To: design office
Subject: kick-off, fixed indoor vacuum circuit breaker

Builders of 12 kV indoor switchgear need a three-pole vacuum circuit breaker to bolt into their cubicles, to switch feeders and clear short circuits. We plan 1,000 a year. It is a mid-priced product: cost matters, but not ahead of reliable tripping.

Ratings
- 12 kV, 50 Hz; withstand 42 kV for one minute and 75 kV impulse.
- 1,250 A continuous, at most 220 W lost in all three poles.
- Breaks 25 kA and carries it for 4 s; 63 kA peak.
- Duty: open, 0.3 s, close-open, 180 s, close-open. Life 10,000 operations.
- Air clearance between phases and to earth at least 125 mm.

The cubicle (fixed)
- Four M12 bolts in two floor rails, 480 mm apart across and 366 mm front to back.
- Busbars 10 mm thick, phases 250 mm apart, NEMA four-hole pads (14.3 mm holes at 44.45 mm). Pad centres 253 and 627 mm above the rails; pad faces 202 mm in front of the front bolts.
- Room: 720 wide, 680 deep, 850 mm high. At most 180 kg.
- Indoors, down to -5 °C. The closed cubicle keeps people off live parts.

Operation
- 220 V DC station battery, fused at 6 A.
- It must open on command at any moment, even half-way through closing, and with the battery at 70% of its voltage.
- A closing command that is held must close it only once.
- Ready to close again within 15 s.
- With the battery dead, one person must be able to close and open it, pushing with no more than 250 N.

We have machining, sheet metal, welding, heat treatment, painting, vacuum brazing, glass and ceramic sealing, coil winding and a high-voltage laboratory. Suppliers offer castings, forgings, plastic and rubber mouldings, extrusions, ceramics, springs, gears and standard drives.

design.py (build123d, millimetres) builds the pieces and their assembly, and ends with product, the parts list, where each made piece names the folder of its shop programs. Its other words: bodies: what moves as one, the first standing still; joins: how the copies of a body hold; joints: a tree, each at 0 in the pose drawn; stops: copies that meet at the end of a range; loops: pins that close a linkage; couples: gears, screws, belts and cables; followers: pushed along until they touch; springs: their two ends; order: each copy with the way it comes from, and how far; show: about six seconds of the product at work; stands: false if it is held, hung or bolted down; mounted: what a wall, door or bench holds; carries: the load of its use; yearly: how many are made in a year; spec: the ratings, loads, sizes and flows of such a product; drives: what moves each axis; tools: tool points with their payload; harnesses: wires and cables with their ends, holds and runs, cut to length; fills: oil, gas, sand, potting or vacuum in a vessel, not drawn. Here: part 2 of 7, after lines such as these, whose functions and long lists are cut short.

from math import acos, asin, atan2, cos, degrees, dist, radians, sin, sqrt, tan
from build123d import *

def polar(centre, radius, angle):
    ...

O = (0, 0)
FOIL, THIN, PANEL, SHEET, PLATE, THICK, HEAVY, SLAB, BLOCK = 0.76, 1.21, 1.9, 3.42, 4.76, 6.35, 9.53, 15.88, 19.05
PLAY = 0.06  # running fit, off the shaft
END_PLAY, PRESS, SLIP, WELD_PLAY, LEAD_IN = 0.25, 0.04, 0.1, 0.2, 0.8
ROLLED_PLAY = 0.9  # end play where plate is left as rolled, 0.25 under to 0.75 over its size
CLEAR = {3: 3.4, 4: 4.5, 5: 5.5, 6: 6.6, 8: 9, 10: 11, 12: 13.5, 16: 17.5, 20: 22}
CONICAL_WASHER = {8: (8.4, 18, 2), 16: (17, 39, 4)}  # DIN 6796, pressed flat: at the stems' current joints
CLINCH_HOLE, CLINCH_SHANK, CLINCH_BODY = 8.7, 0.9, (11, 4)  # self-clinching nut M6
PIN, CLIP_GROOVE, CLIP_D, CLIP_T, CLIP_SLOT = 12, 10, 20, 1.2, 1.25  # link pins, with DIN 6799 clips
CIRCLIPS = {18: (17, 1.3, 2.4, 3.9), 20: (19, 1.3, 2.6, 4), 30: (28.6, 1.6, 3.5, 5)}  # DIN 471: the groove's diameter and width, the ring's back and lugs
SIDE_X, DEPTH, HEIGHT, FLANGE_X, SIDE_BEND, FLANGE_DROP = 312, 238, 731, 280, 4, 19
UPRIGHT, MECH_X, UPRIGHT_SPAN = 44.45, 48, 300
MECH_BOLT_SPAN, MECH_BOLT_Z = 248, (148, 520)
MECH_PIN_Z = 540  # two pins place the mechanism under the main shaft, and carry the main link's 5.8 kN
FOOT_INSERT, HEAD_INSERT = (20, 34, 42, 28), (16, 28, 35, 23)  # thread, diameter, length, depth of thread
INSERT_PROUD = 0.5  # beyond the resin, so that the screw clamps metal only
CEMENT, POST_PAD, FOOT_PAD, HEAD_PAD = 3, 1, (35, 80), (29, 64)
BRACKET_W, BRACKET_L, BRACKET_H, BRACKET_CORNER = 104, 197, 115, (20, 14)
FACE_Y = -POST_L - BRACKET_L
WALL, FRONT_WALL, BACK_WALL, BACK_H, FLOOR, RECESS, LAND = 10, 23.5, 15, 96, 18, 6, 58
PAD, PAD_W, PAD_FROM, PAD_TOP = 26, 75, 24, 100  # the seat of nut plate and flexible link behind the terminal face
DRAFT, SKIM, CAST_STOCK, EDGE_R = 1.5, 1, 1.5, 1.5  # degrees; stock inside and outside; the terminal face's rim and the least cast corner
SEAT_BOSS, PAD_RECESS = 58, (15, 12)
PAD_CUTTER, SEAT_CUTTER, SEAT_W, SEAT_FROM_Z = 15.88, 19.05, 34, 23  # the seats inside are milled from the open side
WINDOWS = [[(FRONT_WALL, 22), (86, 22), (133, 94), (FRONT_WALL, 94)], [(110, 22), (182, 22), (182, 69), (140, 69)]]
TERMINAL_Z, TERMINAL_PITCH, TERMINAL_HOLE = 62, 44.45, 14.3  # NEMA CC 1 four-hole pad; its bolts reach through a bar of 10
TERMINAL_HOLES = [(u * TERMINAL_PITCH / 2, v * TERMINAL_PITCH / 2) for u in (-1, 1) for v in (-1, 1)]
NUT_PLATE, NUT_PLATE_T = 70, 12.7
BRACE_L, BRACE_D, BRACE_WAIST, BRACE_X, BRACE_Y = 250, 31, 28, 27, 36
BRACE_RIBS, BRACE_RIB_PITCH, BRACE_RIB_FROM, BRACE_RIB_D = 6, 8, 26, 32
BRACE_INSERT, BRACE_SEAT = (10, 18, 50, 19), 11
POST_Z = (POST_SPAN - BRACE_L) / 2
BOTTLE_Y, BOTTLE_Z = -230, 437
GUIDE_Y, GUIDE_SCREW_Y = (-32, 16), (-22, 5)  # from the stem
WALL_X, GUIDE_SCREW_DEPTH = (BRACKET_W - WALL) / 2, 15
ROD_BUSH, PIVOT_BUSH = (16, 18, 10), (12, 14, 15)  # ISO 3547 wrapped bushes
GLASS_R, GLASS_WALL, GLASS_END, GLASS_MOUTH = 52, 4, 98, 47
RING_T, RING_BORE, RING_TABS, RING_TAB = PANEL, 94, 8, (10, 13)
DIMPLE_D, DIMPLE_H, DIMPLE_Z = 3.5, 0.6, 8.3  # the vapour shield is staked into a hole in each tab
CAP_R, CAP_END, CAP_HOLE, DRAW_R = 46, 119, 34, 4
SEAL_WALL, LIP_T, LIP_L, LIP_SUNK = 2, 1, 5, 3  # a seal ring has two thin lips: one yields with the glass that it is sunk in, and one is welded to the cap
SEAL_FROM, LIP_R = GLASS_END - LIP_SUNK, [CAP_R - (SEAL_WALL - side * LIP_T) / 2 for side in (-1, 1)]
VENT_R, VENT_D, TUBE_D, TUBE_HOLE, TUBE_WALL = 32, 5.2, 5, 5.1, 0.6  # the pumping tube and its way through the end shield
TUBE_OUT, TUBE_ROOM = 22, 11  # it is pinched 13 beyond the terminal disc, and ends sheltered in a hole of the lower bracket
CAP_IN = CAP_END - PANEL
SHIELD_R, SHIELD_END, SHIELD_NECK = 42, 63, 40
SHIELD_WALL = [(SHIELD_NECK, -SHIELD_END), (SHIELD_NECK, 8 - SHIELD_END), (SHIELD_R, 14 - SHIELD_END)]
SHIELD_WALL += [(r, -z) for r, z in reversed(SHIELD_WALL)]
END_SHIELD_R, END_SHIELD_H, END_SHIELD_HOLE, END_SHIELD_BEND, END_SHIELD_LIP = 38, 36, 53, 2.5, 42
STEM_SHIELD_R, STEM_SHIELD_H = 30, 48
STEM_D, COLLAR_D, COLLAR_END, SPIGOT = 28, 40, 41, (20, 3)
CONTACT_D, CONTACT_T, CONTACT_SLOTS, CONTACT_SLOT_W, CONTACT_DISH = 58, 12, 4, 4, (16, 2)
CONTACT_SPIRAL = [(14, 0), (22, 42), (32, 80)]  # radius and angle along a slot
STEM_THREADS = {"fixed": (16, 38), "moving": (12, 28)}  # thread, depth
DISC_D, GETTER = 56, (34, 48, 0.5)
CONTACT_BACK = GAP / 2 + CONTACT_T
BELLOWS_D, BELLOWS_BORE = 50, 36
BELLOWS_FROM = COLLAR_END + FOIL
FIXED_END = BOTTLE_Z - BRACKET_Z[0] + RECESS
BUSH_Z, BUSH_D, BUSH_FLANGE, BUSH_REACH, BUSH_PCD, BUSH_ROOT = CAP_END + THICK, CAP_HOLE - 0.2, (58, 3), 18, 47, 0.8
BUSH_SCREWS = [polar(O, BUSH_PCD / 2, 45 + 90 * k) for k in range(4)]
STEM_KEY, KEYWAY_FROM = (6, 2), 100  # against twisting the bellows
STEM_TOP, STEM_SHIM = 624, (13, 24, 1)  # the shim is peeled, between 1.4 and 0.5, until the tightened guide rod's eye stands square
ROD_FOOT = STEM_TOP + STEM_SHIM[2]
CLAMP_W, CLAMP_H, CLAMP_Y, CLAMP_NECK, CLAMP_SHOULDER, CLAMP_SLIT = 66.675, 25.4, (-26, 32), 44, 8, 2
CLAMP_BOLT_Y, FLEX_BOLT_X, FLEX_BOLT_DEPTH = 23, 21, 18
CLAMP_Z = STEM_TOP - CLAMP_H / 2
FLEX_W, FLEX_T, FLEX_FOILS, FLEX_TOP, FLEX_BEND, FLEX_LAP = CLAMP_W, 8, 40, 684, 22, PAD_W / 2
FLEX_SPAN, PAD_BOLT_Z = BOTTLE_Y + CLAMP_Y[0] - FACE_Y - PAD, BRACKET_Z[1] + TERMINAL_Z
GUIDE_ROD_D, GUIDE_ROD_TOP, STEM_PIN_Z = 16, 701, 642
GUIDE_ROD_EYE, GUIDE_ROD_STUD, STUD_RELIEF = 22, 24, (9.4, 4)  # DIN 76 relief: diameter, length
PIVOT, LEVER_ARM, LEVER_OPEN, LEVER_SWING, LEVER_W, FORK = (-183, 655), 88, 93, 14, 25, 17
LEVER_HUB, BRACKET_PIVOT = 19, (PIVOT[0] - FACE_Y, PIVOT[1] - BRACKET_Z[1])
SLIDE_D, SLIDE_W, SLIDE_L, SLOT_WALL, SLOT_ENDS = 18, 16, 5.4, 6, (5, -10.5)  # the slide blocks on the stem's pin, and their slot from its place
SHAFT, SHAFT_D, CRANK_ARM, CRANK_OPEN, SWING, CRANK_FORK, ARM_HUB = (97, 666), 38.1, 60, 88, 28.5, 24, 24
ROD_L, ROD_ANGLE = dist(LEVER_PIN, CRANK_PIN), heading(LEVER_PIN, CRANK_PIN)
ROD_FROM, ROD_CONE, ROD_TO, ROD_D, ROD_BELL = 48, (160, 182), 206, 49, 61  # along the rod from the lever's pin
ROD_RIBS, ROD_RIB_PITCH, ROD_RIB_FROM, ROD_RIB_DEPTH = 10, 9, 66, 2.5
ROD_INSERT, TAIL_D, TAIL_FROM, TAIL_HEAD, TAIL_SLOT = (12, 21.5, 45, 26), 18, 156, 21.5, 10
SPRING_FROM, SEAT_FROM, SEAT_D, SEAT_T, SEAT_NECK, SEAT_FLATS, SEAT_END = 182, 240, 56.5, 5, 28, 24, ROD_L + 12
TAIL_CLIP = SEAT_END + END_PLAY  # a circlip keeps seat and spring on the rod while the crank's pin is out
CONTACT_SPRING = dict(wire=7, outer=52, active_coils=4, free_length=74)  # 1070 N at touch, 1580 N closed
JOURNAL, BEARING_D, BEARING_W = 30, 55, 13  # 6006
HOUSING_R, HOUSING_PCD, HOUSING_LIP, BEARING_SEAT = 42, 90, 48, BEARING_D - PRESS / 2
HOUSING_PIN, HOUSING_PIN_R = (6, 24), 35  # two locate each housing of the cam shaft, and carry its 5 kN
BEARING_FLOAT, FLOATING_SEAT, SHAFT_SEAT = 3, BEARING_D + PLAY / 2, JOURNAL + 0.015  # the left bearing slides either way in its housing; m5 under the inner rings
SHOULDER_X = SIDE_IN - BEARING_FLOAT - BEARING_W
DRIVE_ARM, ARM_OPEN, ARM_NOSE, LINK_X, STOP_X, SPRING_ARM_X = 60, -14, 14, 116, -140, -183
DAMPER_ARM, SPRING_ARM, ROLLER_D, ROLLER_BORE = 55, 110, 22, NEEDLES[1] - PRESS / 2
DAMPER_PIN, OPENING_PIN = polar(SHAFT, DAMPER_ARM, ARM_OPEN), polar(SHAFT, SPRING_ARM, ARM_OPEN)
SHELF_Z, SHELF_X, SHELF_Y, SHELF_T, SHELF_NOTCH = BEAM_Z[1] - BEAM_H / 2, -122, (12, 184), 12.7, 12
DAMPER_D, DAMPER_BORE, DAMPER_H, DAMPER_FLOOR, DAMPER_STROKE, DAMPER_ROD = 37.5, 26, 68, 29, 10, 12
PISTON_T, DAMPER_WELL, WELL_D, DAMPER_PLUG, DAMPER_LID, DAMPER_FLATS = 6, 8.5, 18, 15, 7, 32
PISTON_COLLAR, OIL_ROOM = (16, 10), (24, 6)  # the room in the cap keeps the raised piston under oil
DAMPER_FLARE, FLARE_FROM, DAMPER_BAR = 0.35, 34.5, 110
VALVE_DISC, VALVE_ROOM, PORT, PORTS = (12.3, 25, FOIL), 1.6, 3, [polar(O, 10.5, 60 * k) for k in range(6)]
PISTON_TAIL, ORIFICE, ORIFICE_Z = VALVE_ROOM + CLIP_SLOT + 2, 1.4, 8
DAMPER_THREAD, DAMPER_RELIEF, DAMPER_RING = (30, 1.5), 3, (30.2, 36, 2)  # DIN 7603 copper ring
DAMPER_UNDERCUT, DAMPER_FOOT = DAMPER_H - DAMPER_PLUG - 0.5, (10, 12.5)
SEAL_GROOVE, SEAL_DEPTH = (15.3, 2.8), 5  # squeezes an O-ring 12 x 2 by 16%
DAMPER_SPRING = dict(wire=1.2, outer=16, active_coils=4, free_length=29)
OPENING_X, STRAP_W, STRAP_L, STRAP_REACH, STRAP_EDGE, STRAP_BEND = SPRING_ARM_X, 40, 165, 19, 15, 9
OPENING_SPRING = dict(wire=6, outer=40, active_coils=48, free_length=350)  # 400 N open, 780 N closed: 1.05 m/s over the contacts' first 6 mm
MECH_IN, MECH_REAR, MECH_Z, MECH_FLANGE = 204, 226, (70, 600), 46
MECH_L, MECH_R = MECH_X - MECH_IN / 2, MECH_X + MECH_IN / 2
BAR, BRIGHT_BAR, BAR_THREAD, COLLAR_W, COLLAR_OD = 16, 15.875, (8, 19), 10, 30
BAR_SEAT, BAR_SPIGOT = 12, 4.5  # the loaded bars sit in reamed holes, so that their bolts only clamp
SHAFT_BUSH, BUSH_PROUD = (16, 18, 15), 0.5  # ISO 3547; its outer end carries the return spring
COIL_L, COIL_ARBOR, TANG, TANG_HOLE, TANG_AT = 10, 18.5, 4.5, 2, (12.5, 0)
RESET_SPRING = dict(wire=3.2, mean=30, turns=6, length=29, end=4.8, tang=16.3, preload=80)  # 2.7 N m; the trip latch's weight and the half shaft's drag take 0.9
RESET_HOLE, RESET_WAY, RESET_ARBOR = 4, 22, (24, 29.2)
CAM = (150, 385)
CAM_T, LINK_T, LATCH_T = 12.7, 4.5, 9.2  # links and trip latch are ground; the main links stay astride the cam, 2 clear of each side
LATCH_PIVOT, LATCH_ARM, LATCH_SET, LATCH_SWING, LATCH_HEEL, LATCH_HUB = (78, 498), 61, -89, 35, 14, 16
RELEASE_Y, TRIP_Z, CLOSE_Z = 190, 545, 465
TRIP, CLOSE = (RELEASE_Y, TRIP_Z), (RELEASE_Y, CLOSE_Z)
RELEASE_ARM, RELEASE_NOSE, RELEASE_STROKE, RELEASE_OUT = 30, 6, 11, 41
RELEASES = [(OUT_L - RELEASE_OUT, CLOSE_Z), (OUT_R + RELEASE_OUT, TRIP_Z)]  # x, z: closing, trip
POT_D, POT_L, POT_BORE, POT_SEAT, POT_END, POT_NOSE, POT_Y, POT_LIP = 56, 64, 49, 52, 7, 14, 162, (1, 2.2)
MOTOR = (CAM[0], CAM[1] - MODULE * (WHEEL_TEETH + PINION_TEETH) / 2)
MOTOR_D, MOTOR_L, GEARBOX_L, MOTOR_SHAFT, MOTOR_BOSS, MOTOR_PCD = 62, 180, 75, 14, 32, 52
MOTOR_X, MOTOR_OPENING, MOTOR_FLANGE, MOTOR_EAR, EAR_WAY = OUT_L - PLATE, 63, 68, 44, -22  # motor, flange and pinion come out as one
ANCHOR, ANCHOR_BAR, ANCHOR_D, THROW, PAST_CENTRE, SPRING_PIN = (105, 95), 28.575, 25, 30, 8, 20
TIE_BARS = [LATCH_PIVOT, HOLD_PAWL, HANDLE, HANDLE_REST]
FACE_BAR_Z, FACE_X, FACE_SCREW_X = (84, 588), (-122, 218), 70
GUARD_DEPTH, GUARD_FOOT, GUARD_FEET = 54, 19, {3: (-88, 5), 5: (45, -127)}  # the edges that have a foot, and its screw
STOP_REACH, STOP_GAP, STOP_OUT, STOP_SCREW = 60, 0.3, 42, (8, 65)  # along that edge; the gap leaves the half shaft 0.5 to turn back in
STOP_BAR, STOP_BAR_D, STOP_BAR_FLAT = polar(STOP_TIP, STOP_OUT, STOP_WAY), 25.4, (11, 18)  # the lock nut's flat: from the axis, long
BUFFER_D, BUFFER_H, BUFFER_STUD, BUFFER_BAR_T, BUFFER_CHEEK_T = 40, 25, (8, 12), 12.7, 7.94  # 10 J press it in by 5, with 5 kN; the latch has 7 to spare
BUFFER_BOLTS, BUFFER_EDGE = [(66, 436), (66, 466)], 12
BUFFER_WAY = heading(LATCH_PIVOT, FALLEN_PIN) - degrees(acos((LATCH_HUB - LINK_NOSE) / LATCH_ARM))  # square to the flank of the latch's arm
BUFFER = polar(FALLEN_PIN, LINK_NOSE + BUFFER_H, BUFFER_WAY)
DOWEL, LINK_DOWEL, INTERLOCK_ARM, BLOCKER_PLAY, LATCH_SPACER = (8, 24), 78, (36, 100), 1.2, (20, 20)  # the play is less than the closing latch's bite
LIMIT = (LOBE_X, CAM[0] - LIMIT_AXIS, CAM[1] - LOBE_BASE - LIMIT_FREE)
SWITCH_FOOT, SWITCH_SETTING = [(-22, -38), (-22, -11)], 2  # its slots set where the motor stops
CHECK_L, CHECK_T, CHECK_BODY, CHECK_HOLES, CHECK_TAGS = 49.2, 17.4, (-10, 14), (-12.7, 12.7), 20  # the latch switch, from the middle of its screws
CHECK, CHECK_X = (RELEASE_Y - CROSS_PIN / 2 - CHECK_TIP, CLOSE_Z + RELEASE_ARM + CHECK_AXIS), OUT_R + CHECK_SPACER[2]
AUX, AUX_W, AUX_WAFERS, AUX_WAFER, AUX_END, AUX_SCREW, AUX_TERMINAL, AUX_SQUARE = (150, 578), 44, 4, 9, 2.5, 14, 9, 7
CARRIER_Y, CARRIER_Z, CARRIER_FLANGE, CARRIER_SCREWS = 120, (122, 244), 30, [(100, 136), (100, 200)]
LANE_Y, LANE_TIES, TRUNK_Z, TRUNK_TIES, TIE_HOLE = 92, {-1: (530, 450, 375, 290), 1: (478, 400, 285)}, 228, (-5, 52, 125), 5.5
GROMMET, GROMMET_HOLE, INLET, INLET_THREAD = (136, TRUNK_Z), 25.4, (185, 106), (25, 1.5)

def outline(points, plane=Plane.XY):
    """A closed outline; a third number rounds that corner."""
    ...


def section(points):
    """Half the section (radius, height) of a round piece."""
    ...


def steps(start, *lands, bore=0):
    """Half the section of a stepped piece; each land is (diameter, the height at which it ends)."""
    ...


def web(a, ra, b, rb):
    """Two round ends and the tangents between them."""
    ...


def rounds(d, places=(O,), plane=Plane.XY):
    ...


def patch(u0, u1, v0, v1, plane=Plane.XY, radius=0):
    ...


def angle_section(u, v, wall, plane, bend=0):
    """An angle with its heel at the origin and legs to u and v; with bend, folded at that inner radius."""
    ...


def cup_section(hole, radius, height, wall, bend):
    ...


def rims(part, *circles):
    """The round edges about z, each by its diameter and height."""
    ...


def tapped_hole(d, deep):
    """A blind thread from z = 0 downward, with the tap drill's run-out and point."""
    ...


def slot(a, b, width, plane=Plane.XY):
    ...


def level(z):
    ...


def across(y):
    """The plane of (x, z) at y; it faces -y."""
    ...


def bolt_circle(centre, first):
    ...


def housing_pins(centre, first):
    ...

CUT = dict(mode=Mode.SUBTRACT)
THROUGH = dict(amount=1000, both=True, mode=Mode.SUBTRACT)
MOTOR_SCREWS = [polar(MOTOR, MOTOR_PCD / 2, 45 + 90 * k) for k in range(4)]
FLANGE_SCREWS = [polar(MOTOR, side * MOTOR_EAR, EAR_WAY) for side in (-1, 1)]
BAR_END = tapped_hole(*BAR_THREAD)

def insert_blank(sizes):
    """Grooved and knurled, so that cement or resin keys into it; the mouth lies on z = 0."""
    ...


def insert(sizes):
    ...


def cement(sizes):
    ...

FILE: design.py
def make_foot_cement():
    return cement(FOOT_INSERT)


def make_head_cement():
    return cement(HEAD_INSERT)


def make_foot_pad():
    """Keeps the steel off the porcelain."""
    return sleeve(*FOOT_PAD, POST_PAD)


def make_head_pad():
    return sleeve(*HEAD_PAD, POST_PAD)


def make_foot_insert():
    return insert(FOOT_INSERT)


def make_head_insert():
    return insert(HEAD_INSERT)


def make_brace_insert():
    return insert(BRACE_INSERT)


def make_rod_insert():
    return insert(ROD_INSERT)


def bracket_block():
    """The outside of the casting, with stock on the terminal face, the back and the face towards the interrupter."""
    lean, (corner_y, corner_z) = BRACKET_H * tan(radians(1.1)), BRACKET_CORNER
    back = BRACKET_L + CAST_STOCK
    with BuildPart() as part:
        extrude(outline([(-CAST_STOCK - lean, -CAST_STOCK), (back + lean, -CAST_STOCK), (back, BRACKET_H - corner_z * (1 + CAST_STOCK / corner_y), 8),
                         (BRACKET_L - corner_y, BRACKET_H, 12), (-CAST_STOCK, BRACKET_H)], Plane.YZ), BRACKET_W / 2, both=True)
    return part.part


def bracket_pocket():
    """What the die's long core leaves free: the room inside, the slope from the pad up to the rim, and the gap over the back wall."""
    inner, back = BRACKET_W / 2 - WALL - SKIM, BRACKET_L - BACK_WALL - SKIM
    sill, lean = inner - (BRACKET_H - BACK_H) * tan(radians(DRAFT)), (BRACKET_H - PAD_TOP) * tan(radians(DRAFT))
    throat = patch(lean - inner, inner - lean, PAD + SKIM, back - lean, level(PAD_TOP), 7 - lean)
    with BuildPart() as part:
        extrude(throat, FLOOR + SKIM - PAD_TOP, taper=DRAFT)
        fillet(part.edges().group_by(Axis.Z)[0], 3)
        loft([throat, patch(-inner, inner, WALL, back, level(BRACKET_H), 7)], ruled=True)
        extrude(outline([(-inner, BRACKET_H), (-sill, BACK_H, 3), (sill, BACK_H, 3), (inner, BRACKET_H)], across(BRACKET_L + 5)), 2 * BACK_WALL)
    return part.part


def bracket_recess():
    """The recess round the interrupter's seat."""
    inner = BRACKET_W / 2 - WALL
    with BuildPart() as part:
        extrude(patch(-inner, inner, LAND, BRACKET_L + 15, level(-CAST_STOCK), 6), CAST_STOCK + RECESS + SKIM, taper=2 * DRAFT)
        fillet(part.edges().group_by(Axis.Z)[-1], 3)
        extrude(rounds(SEAT_BOSS, [(0, BOTTLE_Y - FACE_Y)], level(RECESS + SKIM)), -SKIM - CAST_STOCK, taper=10, **CUT)
        fillet(part.faces().sort_by(Axis.Z)[-1].inner_wires()[0].edges(), EDGE_R)
    return part.part


def bracket_windows():
    """The windows of the right wall, and the mark for the lever's pivot."""
    wall = Plane.YZ.offset(BRACKET_W / 2)
    with BuildPart() as part:
        for window in WINDOWS:
            extrude(outline([(y, z, 6) for y, z in window], wall), -WALL - 6, taper=2 * DRAFT)
        fillet(part.edges().group_by(Axis.X)[0], EDGE_R)
        extrude(rounds(10, [BRACKET_PIVOT], wall), -1.5, taper=15)
    return part.part


def bracket_casting():
    """One gravity die casting serves both terminals: y from the terminal face, z from the face towards the interrupter."""
    with BuildPart() as part:
        add(bracket_block())
        add([bracket_pocket(), bracket_recess(), bracket_windows()], **CUT)
        mirror(bracket_windows(), about=Plane.YZ, **CUT)
    return part.part


BACK_SEAT = [(x, BRACKET_L - BACK_WALL - SEAT_CUTTER / 2) for x in (SEAT_W / 2, -SEAT_W / 2)]
PAD_SEAT = [(x, PAD + PAD_CUTTER / 2) for x in (-PAD_W / 2, PAD_W / 2)]
HUB_SEATS = [[(side * (BRACKET_W / 2 - WALL - SEAT_CUTTER / 2), BRACKET_PIVOT[0] + side * y) for y in (-11, 11)] for side in (-1, 1)]
HUB_SEAT_Z = BRACKET_PIVOT[1] - 12
BRACE_HOLES = [(-BRACE_X, BRACE_Y), (BRACE_X, BRACE_Y)]


def bracket():
    terminal = Plane.XZ.shift_origin((0, 0, TERMINAL_Z))
    with BuildPart() as part:
        add(bracket_casting())
        extrude(patch(-BRACKET_W, BRACKET_W, 0, BRACKET_L), BRACKET_H + 1, mode=Mode.INTERSECT)
        fillet(part.faces().sort_by(Axis.Y)[0].edges(), EDGE_R)
        extrude(rounds(SEAT_BOSS + 2, [(0, BOTTLE_Y - FACE_Y)]), RECESS, **CUT)
        extrude(slot(*BACK_SEAT, SEAT_CUTTER, level(SEAT_FROM_Z)), BRACKET_H, **CUT)
        extrude(slot(*PAD_SEAT, PAD_CUTTER, level(PAD_FROM)), BRACKET_H, **CUT)
        extrude(rounds(SEAT_CUTTER, BRACE_HOLES, level(BRACE_SEAT)), BRACKET_H, **CUT)
        extrude(rounds(CLEAR[10], BRACE_HOLES), BRACE_SEAT, **CUT)
        extrude(rounds(TERMINAL_HOLE, TERMINAL_HOLES, terminal), -PAD, **CUT)
        extrude(rounds(CLEAR[8], plane=terminal), -PAD, **CUT)
        extrude(rounds(PAD_RECESS[0], plane=terminal), -PAD_RECESS[1], **CUT)
        extrude(rounds(CLEAR[16], [(0, POST_Z)], across(BRACKET_L)), BACK_WALL, **CUT)
    return part.part


def make_lower_bracket():
    stem = [(0, BOTTLE_Y - FACE_Y)]
    with BuildPart() as part:
        add(bracket())
        extrude(rounds(CLEAR[16], stem), FLOOR, **CUT)
        extrude(rounds(CONICAL_WASHER[16][1] + 3, stem, level(FLOOR)), SKIM, **CUT)
        extrude(rounds(TUBE_ROOM, [(0, BOTTLE_Y - FACE_Y + VENT_R)]), FLOOR + SKIM, **CUT)
    return part.part


def make_upper_bracket():
    stem, pivot = BOTTLE_Y - FACE_Y, BRACKET_PIVOT
    with BuildPart() as part:
        add(bracket())
        for ends in HUB_SEATS:
            extrude(slot(*ends, SEAT_CUTTER, level(HUB_SEAT_Z)), BRACKET_H, **CUT)
        extrude(rounds(CAP_HOLE, [(0, stem)]), FLOOR + SKIM, **CUT)
        extrude(rounds(PIN, [pivot], Plane.YZ), **THROUGH)
        with Locations(*[(x, stem + y, BRACKET_H) for x in (-WALL_X, WALL_X) for y in GUIDE_SCREW_Y]):
            add(tapped_hole(5, GUIDE_SCREW_DEPTH), **CUT)
        extrude(rounds(5, [(x, pivot[0]) for x in (-WALL_X, WALL_X)], level(BRACKET_H)), pivot[1] - BRACKET_H, **CUT)
    return part.part


def make_nut_plate():
    """Gives the terminal bolts steel threads, and presses the flexible link on its pad. The middle screw keeps it there while they are out."""
    with BuildPart() as part:
        with BuildSketch():
            RectangleRounded(NUT_PLATE, NUT_PLATE, 10)
        extrude(amount=NUT_PLATE_T)
        extrude(rounds(12, TERMINAL_HOLES), **THROUGH)
        extrude(rounds(8), **THROUGH)
    return part.part


def make_brace_rod():
    end, r, crest = BRACE_L / 2, BRACE_WAIST / 2, BRACE_RIB_D / 2 + 0.5
    ribs = [(crest, BRACE_RIB_FROM + k * BRACE_RIB_PITCH / 2, 3) if k % 2 else (r, BRACE_RIB_FROM + k * BRACE_RIB_PITCH / 2, 1.5) for k in range(2 * BRACE_RIBS + 1)]
    with BuildPart() as part:
        revolve(section([O, (r, 0), *ribs, (BRACE_D / 2, ribs[-1][1] + 3, 2), (BRACE_D / 2, end - INSERT_PROUD), (0, end - INSERT_PROUD)]))
        with Locations((0, 0, end)):
            add(insert_blank(BRACE_INSERT), rotation=(180, 0, 0), **CUT)
        mirror(about=Plane.XY)
    return part.part


def make_stem_clamp():
    front, rear = CLAMP_Y
    with BuildPart() as part:
        extrude(patch(-CLAMP_W / 2, CLAMP_W / 2, front, CLAMP_SHOULDER), CLAMP_H / 2, both=True)
        extrude(patch(-CLAMP_NECK / 2, CLAMP_NECK / 2, CLAMP_SHOULDER, rear), CLAMP_H / 2, both=True)
        extrude(rounds(STEM_D), **THROUGH)
        extrude(patch(-CLAMP_SLIT / 2, CLAMP_SLIT / 2, 0, rear), **THROUGH)
        extrude(rounds(CLEAR[8], [(CLAMP_BOLT_Y, 0)], Plane.YZ), CLAMP_NECK / 2, **CUT)
        extrude(rounds(8, [(CLAMP_BOLT_Y, 0)], Plane.YZ), -CLAMP_NECK / 2, **CUT)
        with Locations(across(front)), Locations((-FLEX_BOLT_X, 0), (FLEX_BOLT_X, 0)):
            add(tapped_hole(8, FLEX_BOLT_DEPTH), **CUT)
    return part.part


def flexible_blank():
    """Copper foils, welded solid at both ends; the origin lies in the middle of the pad."""
    span, crown, foot = FLEX_SPAN, FLEX_TOP - PAD_BOLT_Z, STEM_TOP - CLAMP_H - PAD_BOLT_Z
    outer, inner = ([(t, -FLEX_LAP), (t, crown - t, FLEX_BEND - t), (span - t, crown - t, FLEX_BEND - t), (span - t, foot)] for t in (0, FLEX_T))
    palm = [(FLEX_LAP, -FLEX_LAP, 10), (FLEX_LAP, TERMINAL_PITCH / 2 + 4, 10), (FLEX_W / 2, crown - FLEX_BEND)]  # wider round the terminal bolts
    with BuildPart() as part:
        extrude(outline(inner + outer[::-1], Plane.YZ), FLEX_W / 2, both=True)
        extrude(outline(palm + [(-x, *rest) for x, *rest in reversed(palm)], Plane.XZ), -FLEX_T)
    return part.part


def make_flexible_link():
    with BuildPart() as part:
        add(flexible_blank())
        extrude(rounds(CLEAR[12], TERMINAL_HOLES, Plane.XZ), -FLEX_T, **CUT)
        extrude(rounds(CLEAR[8], plane=Plane.XZ), -FLEX_T, **CUT)
        extrude(rounds(CLEAR[8], [(x, CLAMP_Z - PAD_BOLT_Z) for x in (-FLEX_BOLT_X, FLEX_BOLT_X)], across(FLEX_SPAN)), FLEX_T, **CUT)
    return part.part


def make_guide_plate():
    with BuildPart() as part:
        extrude(patch(-BRACKET_W / 2, BRACKET_W / 2, *GUIDE_Y, radius=3), THICK)
        extrude(rounds(ROD_BUSH[1]), **THROUGH)
        extrude(rounds(CLEAR[5], [(x, y) for x in (-WALL_X, WALL_X) for y in GUIDE_SCREW_Y]), **THROUGH)
    return part.part


def guide_rod_blank():
    eye = STEM_PIN_Z - ROD_FOOT
    with BuildPart() as part:
        revolve(steps(-GUIDE_ROD_STUD, (12, -STUD_RELIEF[1]), (STUD_RELIEF[0], 0), (GUIDE_ROD_EYE, 2 * eye), (GUIDE_ROD_D - PLAY, GUIDE_ROD_TOP - ROD_FOOT)))
        chamfer(rims(part, (12, -GUIDE_ROD_STUD), (GUIDE_ROD_D - PLAY, GUIDE_ROD_TOP - ROD_FOOT)), 1.2)
    return part.part


def make_guide_rod():
    """Tightened on its shim while a spanner holds the stem clamp. Closed, its end sinks towards the guide plate by as much as the contacts have worn."""
    with BuildPart() as part:
        add(guide_rod_blank())
        for side in (-1, 1):
            extrude(patch(side * (FORK / 2 - END_PLAY), side * FORK, -FORK, FORK), **THROUGH)
        extrude(rounds(PIN, [(0, STEM_PIN_Z - ROD_FOOT)], Plane.YZ), **THROUGH)
    return part.part


# ---- Interrupter
GLASS_OUTSIDE = [(GLASS_R, RING_T / 2), (GLASS_R, GLASS_END - 8, 12), (GLASS_MOUTH, GLASS_END)]
GLASS_SEAL = [(LIP_R[1], GLASS_END), (LIP_R[1], GLASS_END - LIP_SUNK), (LIP_R[0], GLASS_END - LIP_SUNK), (LIP_R[0], GLASS_END)]
GLASS_INSIDE = [(GLASS_R - GLASS_WALL, RING_T / 2), (GLASS_R - GLASS_WALL, GLASS_END - 12, 8), (GLASS_MOUTH - GLASS_WALL, GLASS_END - 4, 6), (GLASS_MOUTH - GLASS_WALL, GLASS_END)]


def make_glass_envelope():
    with BuildPart() as part:
        revolve(section(GLASS_OUTSIDE + GLASS_SEAL + GLASS_INSIDE[::-1]))
    return part.part


def dimple(radius):
    return rounds(DIMPLE_D, [(0, DIMPLE_Z)], Plane.YZ.offset(radius))


def make_centre_ring():
    """Sealed bare between the halves of the envelope; its upturned tabs carry the vapour shield."""
    wide, high = RING_TAB
    with BuildPart() as tab:
        extrude(angle_section(RING_BORE / 2 + 1 - SHIELD_R, high, RING_T, Plane.XZ.shift_origin((SHIELD_R, 0, -RING_T / 2)), RING_T), wide / 2, both=True)
        extrude(dimple(SHIELD_R), RING_T, **CUT)
    with BuildPart() as part:
        revolve(steps(-RING_T / 2, (2 * GLASS_R, RING_T / 2), bore=RING_BORE))
        with PolarLocations(0, RING_TABS):
            add(tab.part)
    return part.part


def shield_blank():
    points = SHIELD_WALL + [(r - THIN, z) for r, z in reversed(SHIELD_WALL)]
    with BuildPart() as part:
        revolve(section([(r, z) if abs(z) == SHIELD_END else (r, z, 8) for r, z in points]))
    return part.part


def make_vapour_shield():
    """It goes into the finished envelope through one mouth, and is staked cold from inside."""
    with BuildPart() as lug:
        extrude(dimple(SHIELD_R + DIMPLE_H), -THIN)
    with BuildPart() as dent:
        extrude(dimple(SHIELD_R + DIMPLE_H - THIN), -THIN)
    with BuildPart() as part:
        add(shield_blank())
        with PolarLocations(0, RING_TABS):
            add(lug.part)
            add(dent.part, **CUT)
    return part.part


def make_seal_ring():
    """Sealed bare into the glass, and annealed and pickled with it. The weld that shuts the interrupter lies 21 from the glass."""
    (inner, outer), root, bore = LIP_R, SEAL_FROM + LIP_L, CAP_R - SEAL_WALL
    with BuildPart() as part:
        revolve(patch(inner, outer, SEAL_FROM, root, Plane.XZ))
        revolve(patch(bore, CAP_R, root, CAP_END, Plane.XZ))
        extrude(rounds(2 * (CAP_R - LIP_T), plane=level(CAP_IN)), PANEL, **CUT)
    return part.part


def make_end_cap():
    """It is brazed to its end of the interrupter in a vacuum furnace, and then edge-welded into the seal ring."""
    return sleeve(CAP_HOLE, 2 * (CAP_R - LIP_T) - SLIP, PANEL)


def make_fixed_cap():
    """The end cap with a hole for the pumping tube."""
    with BuildPart() as part:
        add(make_end_cap())
        extrude(rounds(TUBE_HOLE, [(0, VENT_R)]), PANEL, **CUT)
    return part.part


def make_pumping_tube():
    """Pinched off, and so cold-welded shut, once the interrupter is baked and pumped; z = 0 is the cap's outer face."""
    neck, flat, wide = TUBE_OUT - 7, 2, 7.5
    with BuildPart() as part:
        extrude(rounds(TUBE_D, plane=level(-PANEL)), PANEL + neck)
        with BuildSketch(level(neck)):
            Circle(TUBE_D / 2)
        with BuildSketch(level(TUBE_OUT - flat)) as pinch:
            Ellipse(wide / 2, TUBE_WALL + 0.1)
        loft()
        extrude(pinch.sketch, flat)
        revolve(section([(0, -PANEL), (TUBE_D / 2 - TUBE_WALL, -PANEL), (TUBE_D / 2 - TUBE_WALL, neck), (0, TUBE_OUT - flat)]), **CUT)
    return part.part


def end_shield_walls(reach):
    """Its inside and outside, from the axis to that radius; the lip falls at 45 degrees."""
    inner, apex = END_SHIELD_R - FOIL, END_SHIELD_H + sqrt(2) * END_SHIELD_BEND
    inside = [(0, FOIL), (inner, FOIL, END_SHIELD_BEND), (inner, apex, END_SHIELD_BEND), (reach, apex + inner - reach)]
    apex -= sqrt(2) * FOIL
    return inside, [O, (END_SHIELD_R, 0, END_SHIELD_BEND + FOIL), (END_SHIELD_R, apex - FOIL, END_SHIELD_BEND - FOIL), (reach, apex + inner - reach)]


def make_end_shield():
    """Its round lip keeps the field off the glass seal, and turns no edge to the vapour shield."""
    inside, outside = end_shield_walls(END_SHIELD_LIP)
    with BuildPart() as part:
        revolve(section(outside + inside[::-1]))
        extrude(rounds(END_SHIELD_HOLE), FOIL, **CUT)
        extrude(rounds(VENT_D, [(0, VENT_R)]), FOIL, **CUT)
    return part.part


def make_stem_shield():
    with BuildPart() as part:
        revolve(cup_section(STEM_D, STEM_SHIELD_R, STEM_SHIELD_H, FOIL, DRAW_R))
    return part.part


def contact_blank():
    """Copper-chromium. The pair touches on a ring, which lies on z = 0."""
    r, (dish, deep) = CONTACT_D / 2, CONTACT_DISH
    with BuildPart() as part:
        revolve(section([(0, deep), (dish / 2, deep), (dish / 2 + 3, 0), (19, 0), (r, 1.5, 2), (r, CONTACT_T, 2), (0, CONTACT_T)]))
        extrude(rounds(SPIGOT[0], plane=level(CONTACT_T)), -SPIGOT[1], **CUT)
    return part.part


def make_contact():
    """The current in its spiral arms drives the arc round the rim."""
    with BuildLine() as spiral:
        ThreePointArc(*[polar(O, *point) for point in CONTACT_SPIRAL])
    with BuildPart() as part:
        add(contact_blank())
        with BuildSketch():
            with PolarLocations(0, CONTACT_SLOTS):
                SlotArc(spiral.edge(), CONTACT_SLOT_W)
        extrude(amount=CONTACT_T, **CUT)
    return part.part


def make_fixed_contact():
    """Of the other hand, so that the arms of the pair lie over each other."""
    with BuildPart() as part:
        add(make_contact())
        mirror(about=Plane.XZ, mode=Mode.REPLACE)
    return part.part


def stem(end, thread, deep):
    """Spigot and shank leave a gap for the braze."""
    with BuildPart() as part:
        revolve(steps(CONTACT_BACK - SPIGOT[1], (SPIGOT[0] - PLAY, CONTACT_BACK), (STEM_D, COLLAR_END - 6), (COLLAR_D, COLLAR_END), (STEM_D - PLAY, end)))
        chamfer(rims(part, (SPIGOT[0] - PLAY, CONTACT_BACK - SPIGOT[1]), (STEM_D - PLAY, end)), 0.5)
        fillet(rims(part, (COLLAR_D, COLLAR_END - 6), (STEM_D, COLLAR_END - 6)), 2)
        with Locations((0, 0, end)):
            add(tapped_hole(thread, deep), **CUT)
    return part.part


def make_fixed_stem():
    return stem(FIXED_END, *STEM_THREADS["fixed"])


def make_moving_stem():
    with BuildPart() as part:
        add(stem(STEM_TOP - BOTTLE_Z, *STEM_THREADS["moving"]))
        extrude(slot((0, KEYWAY_FROM), (0, STEM_TOP - BOTTLE_Z), STEM_KEY[0], across(STEM_D / 2)), STEM_KEY[1], **CUT)
    return part.part


def make_terminal_disc():
    with BuildPart() as part:
        revolve(steps(CAP_IN, (CAP_HOLE - 0.1, CAP_END), (DISC_D, FIXED_END), bore=STEM_D))
        chamfer(rims(part, (DISC_D, FIXED_END), (STEM_D, CAP_IN)), LEAD_IN)  # the inner one takes the ring of braze
    return part.part


def make_bellows():
    """Brazed vacuum-tight to the end cap, and to the stem shield, which is its end plate on the stem. Drawn as the tube that its folds fill."""
    return sleeve(BELLOWS_BORE, BELLOWS_D, CAP_IN - BELLOWS_FROM)


def guide_bush_half(side):
    """The sleeve and its key on one side of the mould's parting, with draft."""
    key, bore, lean = STEM_KEY[0] / 2 - 0.1, STEM_D / 2 + 0.1, BUSH_REACH * tan(radians(0.6))
    with BuildPart() as part:
        revolve(section([(bore, 0), (BUSH_D / 2, 0), (BUSH_D / 2 - lean, side * BUSH_REACH), (bore + lean, side * BUSH_REACH)]))
        extrude(patch(-key, key, STEM_D / 2 - STEM_KEY[1] + 0.4, bore + 1), side * BUSH_REACH, taper=0.6)
    return part.part


def make_guide_bush():
    """Guides the moving stem, keeps it from twisting the bellows, and centres the interrupter in the upper bracket."""
    with BuildPart() as part:
        extrude(rounds(BUSH_FLANGE[0]), BUSH_FLANGE[1], taper=2)
        extrude(rounds(BUSH_D - 2), **THROUGH)
        extrude(rounds(CLEAR[4], BUSH_SCREWS), **THROUGH)
        add([guide_bush_half(-1), guide_bush_half(1)])
        fillet([e for e in part.edges().filter_by(GeomType.CIRCLE).filter_by_position(Axis.Z, 0, BUSH_FLANGE[1] + 0.1) if abs(2 * e.radius - BUSH_D) < 0.2], BUSH_ROOT)
    return part.part


def make_bush_flange():
    """Brazed on the moving end's cap."""
    with BuildPart() as part:
        add(sleeve(CAP_HOLE + 2 * BUSH_ROOT, BUSH_FLANGE[0] + 2, THICK))
        extrude(rounds(4, BUSH_SCREWS), **THROUGH)
    return part.part


# ---- Levers, drive rods and main shaft
LEVER_SLOT = [polar((BOTTLE_Y - PIVOT[0], STEM_PIN_Z - PIVOT[1]), reach, -LEVER_SWING) for reach in SLOT_ENDS]


def lever_blank():
    with BuildPart() as part:
        with BuildSketch() as sketch:
            add(slot(O, polar(O, LEVER_ARM, LEVER_OPEN), LEVER_W))
            add([web(O, 15, end, SLIDE_W / 2 + SLOT_WALL) for end in LEVER_SLOT])
            add(slot(*LEVER_SLOT, SLIDE_W + 2 * SLOT_WALL))
            fillet(sketch.vertices().sort_by_distance((-LEVER_W / 2, LEVER_W / 2, 0))[0], 5)
        extrude(amount=PLATE / 2, both=True)
    return part.part


def make_lever_cheek():
    """The slot lies level when the contacts touch, so that their force doesn't bear on the guide."""
    with BuildPart() as part:
        add(lever_blank())
        extrude(slot(*LEVER_SLOT, SLIDE_W), **THROUGH)
        extrude(rounds(PIN, [polar(O, LEVER_ARM, LEVER_OPEN)]), **THROUGH)
        extrude(rounds(LEVER_HUB), **THROUGH)
    return part.part


def make_slide_block():
    """Spreads the contact force over the flank of the lever's slot: 35 MPa."""
    with BuildPart() as part:
        add(sleeve(PIN, SLIDE_D, SLIDE_L))
        for side in (-1, 1):
            extrude(patch(-SLIDE_D, SLIDE_D, side * (SLIDE_W - PLAY) / 2, side * SLIDE_D), **THROUGH)
    return part.part


HUB_END = BRACKET_W / 2 - WALL - END_PLAY


def make_lever_hub():
    d = LEVER_HUB - PLAY
    with BuildPart() as part:
        revolve(steps(-HUB_END, (d, -FORK / 2), (21.5, FORK / 2), (d, HUB_END), bore=PIVOT_BUSH[1]))
        chamfer(rims(part, (d, -HUB_END), (d, HUB_END)), 0.5)
    return part.part


def make_lever_web():
    with BuildPart() as part:
        extrude(patch(16, 62, LEVER_W / 2 - 2 - PLATE, LEVER_W / 2 - 2), FORK / 2, both=True)
    return part.part


def make_pivot_pin():
    with BuildPart() as part:
        Cylinder((PIN - PLAY) / 2, BRACKET_W + 2)
        chamfer(part.edges().filter_by(GeomType.CIRCLE), 1)
    return part.part


LEVER_GRIP, CRANK_GRIP = (fork / 2 + PLATE + ROLLED_PLAY + CLIP_T - CLIP_SLOT for fork in (FORK, CRANK_FORK))  # from the middle of a fork to its clips' grooves
KNEE_FORK = FORK + 2 * (LINK_T + SLIP)
KNEE_GRIP = KNEE_FORK / 2 + LINK_T + SLIP


def link_pin(grip):
    groove, d = grip + CLIP_SLOT, PIN - PLAY
    with BuildPart() as part:
        revolve(steps(0, (d, grip), (CLIP_GROOVE, groove), (d, groove + 3)))
        chamfer(part.edges().sort_by(Axis.Z)[-1], LEAD_IN)
        mirror(about=Plane.XY)
    return part.part


def make_lever_pin():
    return link_pin(LEVER_GRIP)


def make_crank_pin():
    return link_pin(CRANK_GRIP)


def make_knee_pin():
    return link_pin(KNEE_GRIP)


TAIL_GROOVE = (16, TAIL_FROM + 6, TAIL_FROM + 14)


def tail_blank():
    """Its grooved and knurled head is cast into the drive rod."""
    (neck, start, end), (groove, wide), d, tip = TAIL_GROOVE, CIRCLIPS[TAIL_D][:2], TAIL_D - PLAY, SEAT_END + 4.5
    with BuildPart() as part:
        revolve(steps(TAIL_FROM, (TAIL_HEAD, start), (neck, end), (TAIL_HEAD, SPRING_FROM), (d, TAIL_CLIP), (groove, TAIL_CLIP + wide), (d, tip)))
        chamfer(rims(part, (TAIL_HEAD, TAIL_FROM)), 1.5)
        chamfer(rims(part, (d, tip)), LEAD_IN)
    return part.part


def make_drive_rod():
    r, bell = ROD_D / 2, ROD_BELL / 2
    ribs = [(r - k % 2 * ROD_RIB_DEPTH, ROD_RIB_FROM + k * ROD_RIB_PITCH / 2, 3) for k in range(2 * ROD_RIBS + 1)]
    with BuildPart() as part:
        revolve(section([(0, ROD_FROM + INSERT_PROUD), (r, ROD_FROM + INSERT_PROUD, 4), *ribs, (r, ROD_CONE[0], 10), (bell, ROD_CONE[1], 10), (bell, ROD_TO, 1), (0, ROD_TO)]))
        extrude(rounds(CONTACT_SPRING["outer"] + 2.5, plane=level(ROD_TO)), SPRING_FROM - ROD_TO, taper=1, **CUT)
        add(tail_blank(), **CUT)
        with Locations((0, 0, ROD_FROM)):
            add(insert_blank(ROD_INSERT), **CUT)
    return part.part


def make_rod_tail():
    """The crank's pin runs up the slot while the contact spring is pressed, and strikes its end to open."""
    with BuildPart() as part:
        add(tail_blank())
        extrude(slot((0, ROD_L - TAIL_SLOT), (0, ROD_L), PIN, Plane.YZ), **THROUGH)
    return part.part


def make_contact_spring():
    return coil(CONTACT_SPRING, SEAT_FROM - SPRING_FROM)


def seat_blank():
    with BuildPart() as part:
        revolve(steps(SEAT_FROM - 6, (36, SEAT_FROM), (SEAT_D, SEAT_FROM + SEAT_T), (SEAT_NECK, SEAT_END), bore=TAIL_D))
        chamfer(rims(part, (36, SEAT_FROM - 6), (SEAT_NECK, SEAT_END)), LEAD_IN)
        fillet(rims(part, (SEAT_NECK, SEAT_FROM + SEAT_T)), 2)
    return part.part


def make_spring_seat():
    with BuildPart() as part:
        add(seat_blank())
        for side in (-1, 1):
            extrude(patch(side * (CRANK_FORK / 2 - END_PLAY), side * CRANK_FORK, -SEAT_NECK, SEAT_NECK, level(ROD_L - SEAT_FLATS)), 2 * SEAT_FLATS, **CUT)
        extrude(rounds(PIN, [(0, ROD_L)], Plane.YZ), **THROUGH)
    return part.part


def make_main_shaft():
    """Its right bearing is the fixed one, between the shoulder and a circlip."""
    (groove, wide), clip = CIRCLIPS[JOURNAL][:2], SHOULDER_X + BEARING_W
    with BuildPart() as part:
        revolve(steps(0, (SHAFT_D, SHOULDER_X - 2), (35, SHOULDER_X), (SHAFT_SEAT, SIDE_X - 1)))
        chamfer(part.edges().sort_by(Axis.Z)[-1], 1)
        mirror(about=Plane.XY)
        revolve(patch(groove / 2, JOURNAL, clip, clip + wide, Plane.XZ), **CUT)
    return part.part


def shaft_arm(thickness, nose, *pins):
    with BuildPart() as part:
        extrude(web(O, ARM_HUB, (pins[-1], 0), nose), thickness / 2, both=True)
        extrude(rounds(SHAFT_D + WELD_PLAY), **THROUGH)
        extrude(rounds(PIN, [(r, 0) for r in pins]), **THROUGH)
    return part.part


def make_crank_cheek():
    return shaft_arm(PLATE, LEVER_W / 2, CRANK_ARM)


def make_drive_arm():
    return shaft_arm(SLAB, ARM_NOSE, DRIVE_ARM)


def make_stop_arm():
    """As the drive arm, but tapped M12 for the flag."""
    return make_drive_arm()


def make_spring_arm():
    return shaft_arm(PLATE, LEVER_W / 2, DAMPER_ARM, SPRING_ARM)


def flanged_housing(*seat):
    """The bearing's seat opens at z = 0, the face that is bolted on."""
    with BuildPart() as part:
        with BuildSketch():
            Circle(HOUSING_R)
            for bolt in bolt_circle(O, 0):
                add(web(O, HOUSING_R - 8, bolt, 11))
        extrude(amount=BLOCK)
        revolve(steps(0, *seat), **CUT)
        extrude(rounds(10, bolt_circle(O, 0)), **THROUGH)
    return part.part

def make_bearing_housing():
    """It places the main shaft from the frame's right side: the outer ring is shut in between its lip and the locating ring."""
    return flanged_housing((BEARING_SEAT, BEARING_FLOAT + BEARING_W), (HOUSING_LIP, BLOCK))


def make_floating_housing():
    """Bored right through, so that it slides on its bearing to wherever the frame's left side stands."""
    return flanged_housing((FLOATING_SEAT, BLOCK))


def make_locating_ring():
    return sleeve(HOUSING_LIP, BEARING_D - SLIP, BEARING_FLOAT - SLIP)


def make_cam_bearing_housing():
    with BuildPart() as part:
        add(flanged_housing((BEARING_SEAT, BEARING_W), (HOUSING_LIP, BLOCK)))
        extrude(rounds(HOUSING_PIN[0], housing_pins(O, 0)), **THROUGH)
    return part.part


def make_roller():
    with BuildPart() as part:
        add(sleeve(ROLLER_BORE, ROLLER_D, SLAB))
        chamfer(part.edges().filter_by(GeomType.CIRCLE), 0.5)
    return part.part


# ---- Opening spring and damper
def sleeve(bore, d, length):
    with BuildPart() as part:
        revolve(steps(0, (d, length), bore=bore))
    return part.part


def coil(spring, length):
    """Drawn as the tube that its turns fill."""
    return sleeve(spring["outer"] - 2 * spring["wire"], spring["outer"], length)


def hooked_coil(spring, length):
    """A pulling spring, drawn as far as the middle of each hook's wire."""
    wire, mean = spring["wire"], spring["outer"] - spring["wire"]
    with BuildPart() as part:
        revolve(steps(0.8 * mean, (spring["outer"], length - 0.8 * mean), bore=mean - wire))
        with Locations((0, 0, mean / 2), (0, 0, length - mean / 2)):
            Torus(mean / 2, wire / 2 - 0.01, rotation=(90, 0, 0))
        extrude(rounds(2 * mean), length, mode=Mode.INTERSECT)
    return part.part


def make_opening_spring():
    return hooked_coil(OPENING_SPRING, dist(*OPENING_ENDS))


def make_anchor_strap():
    """Ties the opening spring's tension bolt to the base."""
    with BuildPart() as part:
        extrude(angle_section(-STRAP_L - STRAP_EDGE, THICK + STRAP_REACH + STRAP_EDGE, THICK, Plane.XZ.shift_origin((STRAP_L, 0, 0)), STRAP_BEND), STRAP_W / 2, both=True)
        extrude(rounds(CLEAR[12]), **THROUGH)
        extrude(rounds(CLEAR[12], [(0, THICK + STRAP_REACH)], Plane.YZ), **THROUGH)
    return part.part


def make_damper_cylinder():
    """The bore narrows downward, so that the gap round the piston throttles harder as the main shaft slows: 5.7 kN at most, and under 2 J is left for the stop."""
    mouth, relief, (d, _) = DAMPER_H - DAMPER_RING[2], DAMPER_UNDERCUT, DAMPER_THREAD
    with BuildPart() as part:
        extrude(rounds(DAMPER_D), mouth)
        chamfer(part.edges().filter_by(GeomType.CIRCLE), 0.5)
        revolve(steps(relief, (d + 0.3, relief + DAMPER_RELIEF), (d, mouth)), **CUT)
        revolve(section([(0, DAMPER_FLOOR), (DAMPER_BORE / 2, DAMPER_FLOOR), (DAMPER_BORE / 2, FLARE_FROM), ((DAMPER_BORE + DAMPER_FLARE) / 2, relief), (0, relief)]), **CUT)
        extrude(rounds(WELL_D, plane=level(DAMPER_FLOOR)), -DAMPER_WELL, **CUT)
        add(tapped_hole(*DAMPER_FOOT), rotation=(180, 0, 0), **CUT)
    return part.part


def piston_blank():
    """Its collar stops under the cap, and its tail carries the valve disc; the origin is the disc's seat."""
    (collar, high), rod = PISTON_COLLAR, DAMPER_ROD - PLAY
    with BuildPart() as part:
        revolve(steps(-PISTON_TAIL, (rod, -VALVE_ROOM - CLIP_SLOT), (CLIP_GROOVE, -VALVE_ROOM), (rod, 0),
                      (DAMPER_BORE - PLAY, PISTON_T), (collar, PISTON_T + high), (rod, DAMPER_PIN[1] - ROLLER_D / 2 - PISTON_Z)))
        chamfer([part.edges().sort_by(Axis.Z)[end] for end in (0, -1)], LEAD_IN)
        fillet(rims(part, (collar, PISTON_T)), LEAD_IN)
    return part.part


def make_damper_piston():
    """The orifice lets it settle on the stop."""
    with BuildPart() as part:
        add(piston_blank())
        extrude(rounds(PORT, PORTS), PISTON_T, **CUT)
        revolve(steps(-PISTON_TAIL, (PORT, ORIFICE_Z + ORIFICE)), **CUT)
        extrude(rounds(ORIFICE, [(0, ORIFICE_Z)], Plane.XZ), DAMPER_BORE, **CUT)
    return part.part


def make_valve_disc():
    """Shuts the piston's ports on the way down. It drops on the way up, so that the damper is ready within 50 ms for a trip that follows a closing."""
    return sleeve(*VALVE_DISC)


PISTON_Z = SHELF_Z + DAMPER_H - DAMPER_PLUG + OIL_ROOM[1] - DAMPER_STROKE - PISTON_COLLAR[1] - PISTON_T
DAMPER_SEATS = (SHELF_Z + DAMPER_FLOOR - DAMPER_WELL, PISTON_Z - VALVE_ROOM - CLIP_T)


def make_damper_cap():
    d, pitch = DAMPER_THREAD
    with BuildPart() as part:
        revolve(steps(-DAMPER_PLUG, (d, -DAMPER_RELIEF), (d - 1.5 * pitch, 0), (DAMPER_D, DAMPER_LID), bore=DAMPER_ROD))
        chamfer(rims(part, (d, -DAMPER_PLUG)), 1)
        extrude(rounds(OIL_ROOM[0], plane=level(-DAMPER_PLUG)), OIL_ROOM[1], **CUT)
        extrude(rounds(SEAL_GROOVE[0], plane=level(-SEAL_DEPTH)), SEAL_GROOVE[1] / 2, both=True, **CUT)
        for side in (-1, 1):
            extrude(patch(side * DAMPER_FLATS / 2, side * DAMPER_D, -DAMPER_D, DAMPER_D, level(1)), DAMPER_LID, **CUT)
    return part.part


def make_damper_spring():
    return coil(DAMPER_SPRING, DAMPER_SEATS[1] - DAMPER_SEATS[0])


# ---- Mechanism
FACE_BARS = [(MECH_REAR - SLAB / 2, z) for z in FACE_BAR_Z]
FACE_SCREWS = [(MECH_X + x, z) for x in (-FACE_SCREW_X, FACE_SCREW_X) for z in FACE_BAR_Z]
BRACKET_SCREWS = [(-18, -10), (-18, 10)]  # from the release coil's seat
AUX_SCREWS = [(AUX[0] + y, AUX[1]) for y in (-AUX_SCREW, AUX_SCREW)]
SWITCH_SCREWS = [(LIMIT[1] + y, LIMIT[2] + z) for y, z in SWITCH_FOOT]
CHECK_SCREWS = [(CHECK[0], CHECK[1] + z) for z in CHECK_HOLES]
GUARD_SCREWS = [(CAM[0] + y, CAM[1] + z) for y, z in GUARD_FEET.values()]


def mechanism_plate(side):
    """The origin lies on its inner face; the flange turns outward."""
    low, high = MECH_Z
    release, bolt = RELEASES[side > 0][1], side * (MECH_BOLT_SPAN - MECH_IN) / 2
    with BuildPart() as part:
        extrude(angle_section(side * MECH_FLANGE, MECH_REAR - UPRIGHT, PLATE, Plane((0, UPRIGHT, low)), PLATE), high - low)
        extrude(rounds(CLEAR[12], [(bolt, z) for z in MECH_BOLT_Z], Plane.XZ), **THROUGH)
        extrude(rounds(DOWEL[0], [(bolt, MECH_PIN_Z)], Plane.XZ), **THROUGH)
        with BuildSketch(Plane.YZ):
            add(rounds(HOUSING_LIP, [CAM]))
            add(rounds(CLEAR[10], bolt_circle(CAM, 90) + BUFFER_BOLTS))
            add(rounds(HOUSING_PIN[0], housing_pins(CAM, 90)))
            add(rounds(BAR_SEAT, TIE_BARS + [STOP_BAR]))
            add(rounds(CLEAR[8], FACE_BARS))
            add(rounds(SHAFT_BUSH[1], [TRIP, CLOSE]))
            add(rounds(TANG_HOLE, [(RELEASE_Y + TANG_AT[0], release)]))
            add(rounds(CLEAR[6], [(POT_Y + y, release + RELEASE_ARM + z) for y, z in BRACKET_SCREWS] + CARRIER_SCREWS))
            add(rounds(ANCHOR_D if side > 0 else BAR_SEAT, [ANCHOR]))
            add(rounds(GROMMET_HOLE, [GROMMET]))
            add(rounds(TIE_HOLE, [(LANE_Y + y, z) for y in (-6, 6) for z in LANE_TIES[side]]))
            if side < 0:
                add(rounds(MOTOR_OPENING, [MOTOR]))
                add(rounds(CLINCH_HOLE, FLANGE_SCREWS))
                add(rounds(CLEAR[5], GUARD_SCREWS + AUX_SCREWS))
            else:
                add(rounds(CLEAR[6], SWITCH_SCREWS))
                add(rounds(CLEAR[4], CHECK_SCREWS))
                add(rounds(RESET_HOLE, [polar(LATCH_PIVOT, RESET_SPRING["tang"], RESET_WAY)]))
                add(rounds(INLET_THREAD[0], [INLET]))
        extrude(amount=side * PLATE, **CUT)
    return part.part


def make_left_plate():
    return mechanism_plate(-1)


def make_right_plate():
    return mechanism_plate(1)


def make_motor_flange():
    """The play of its two screws sets the gears' mesh."""
    with BuildPart() as part:
        with BuildSketch() as sketch:
            Circle(MOTOR_FLANGE / 2)
            for side in (-1, 1):
                add(web(O, 20, polar(O, side * MOTOR_EAR, EAR_WAY), 9))
            fillet(sketch.vertices().sort_by_distance((0, 0, 0))[:4], 3)
        extrude(amount=PLATE)
        extrude(rounds(MOTOR_BOSS + SLIP), **THROUGH)
        for d, screws in ((5, MOTOR_SCREWS), (6, FLANGE_SCREWS)):
            extrude(rounds(CLEAR[d], [(y - MOTOR[0], z - MOTOR[1]) for y, z in screws]), **THROUGH)
    return part.part


def tie_bar(d):
    end = MECH_IN / 2 + BAR_SPIGOT
    with BuildPart() as part:
        revolve(steps(0, (d, MECH_IN / 2), (BAR_SEAT - PLAY, end)))
        chamfer(part.edges().sort_by(Axis.Z)[-1], 0.5)
        with Locations((0, 0, end)):
            add(BAR_END, **CUT)
        mirror(about=Plane.XY)
    return part.part


def make_pivot_bar():
    return tie_bar(BRIGHT_BAR)


def make_stop_bar():
    """Its screw stops the trip latch just behind the set position, so that the knee can't run over the cam."""
    flat, long = STOP_BAR_FLAT
    with BuildPart() as part:
        add(tie_bar(STOP_BAR_D))
        extrude(patch(flat, STOP_BAR_D, -STOP_BAR_D, STOP_BAR_D, level(LINK_X - MECH_X)), long / 2, both=True, **CUT)
        extrude(rounds(STOP_SCREW[0], [(0, LINK_X - MECH_X)], Plane.YZ), **THROUGH)
    return part.part


def make_buffer_bar():
    with BuildPart() as part:
        extrude(patch(MECH_L, MECH_R, -BUFFER_D / 2, BUFFER_D / 2), BUFFER_BAR_T)
        extrude(rounds(BUFFER_STUD[0], [(LINK_X, 0)]), **THROUGH)
    return part.part


def make_buffer_cheek():
    """Welded on the buffer bar, flush with its end; the origin lies level with the buffer's foot."""
    bolts = [(y - BUFFER[0], z - BUFFER[1]) for y, z in BUFFER_BOLTS]
    (y, low), (_, high), edge = *bolts, BUFFER_EDGE
    upper, lower = (polar(O, BUFFER_D / 2, BUFFER_WAY + side * 90) for side in (-1, 1))
    with BuildPart() as part:
        extrude(outline([upper, lower, (y - 2 * edge, low - edge, edge), (y + edge, low - edge, edge), (y + edge, high + edge, edge)]), BUFFER_CHEEK_T)
        extrude(rounds(10, bolts), **THROUGH)
    return part.part


def make_face_bar():
    with BuildPart() as part:
        extrude(patch(-BRIGHT_BAR / 2, BRIGHT_BAR / 2, -BRIGHT_BAR / 2, BRIGHT_BAR / 2), MECH_IN / 2)
        with Locations((0, 0, MECH_IN / 2)):
            add(BAR_END, **CUT)
        extrude(rounds(6, [(0, FACE_SCREW_X)], Plane.YZ), **THROUGH)
        mirror(about=Plane.XY)
    return part.part
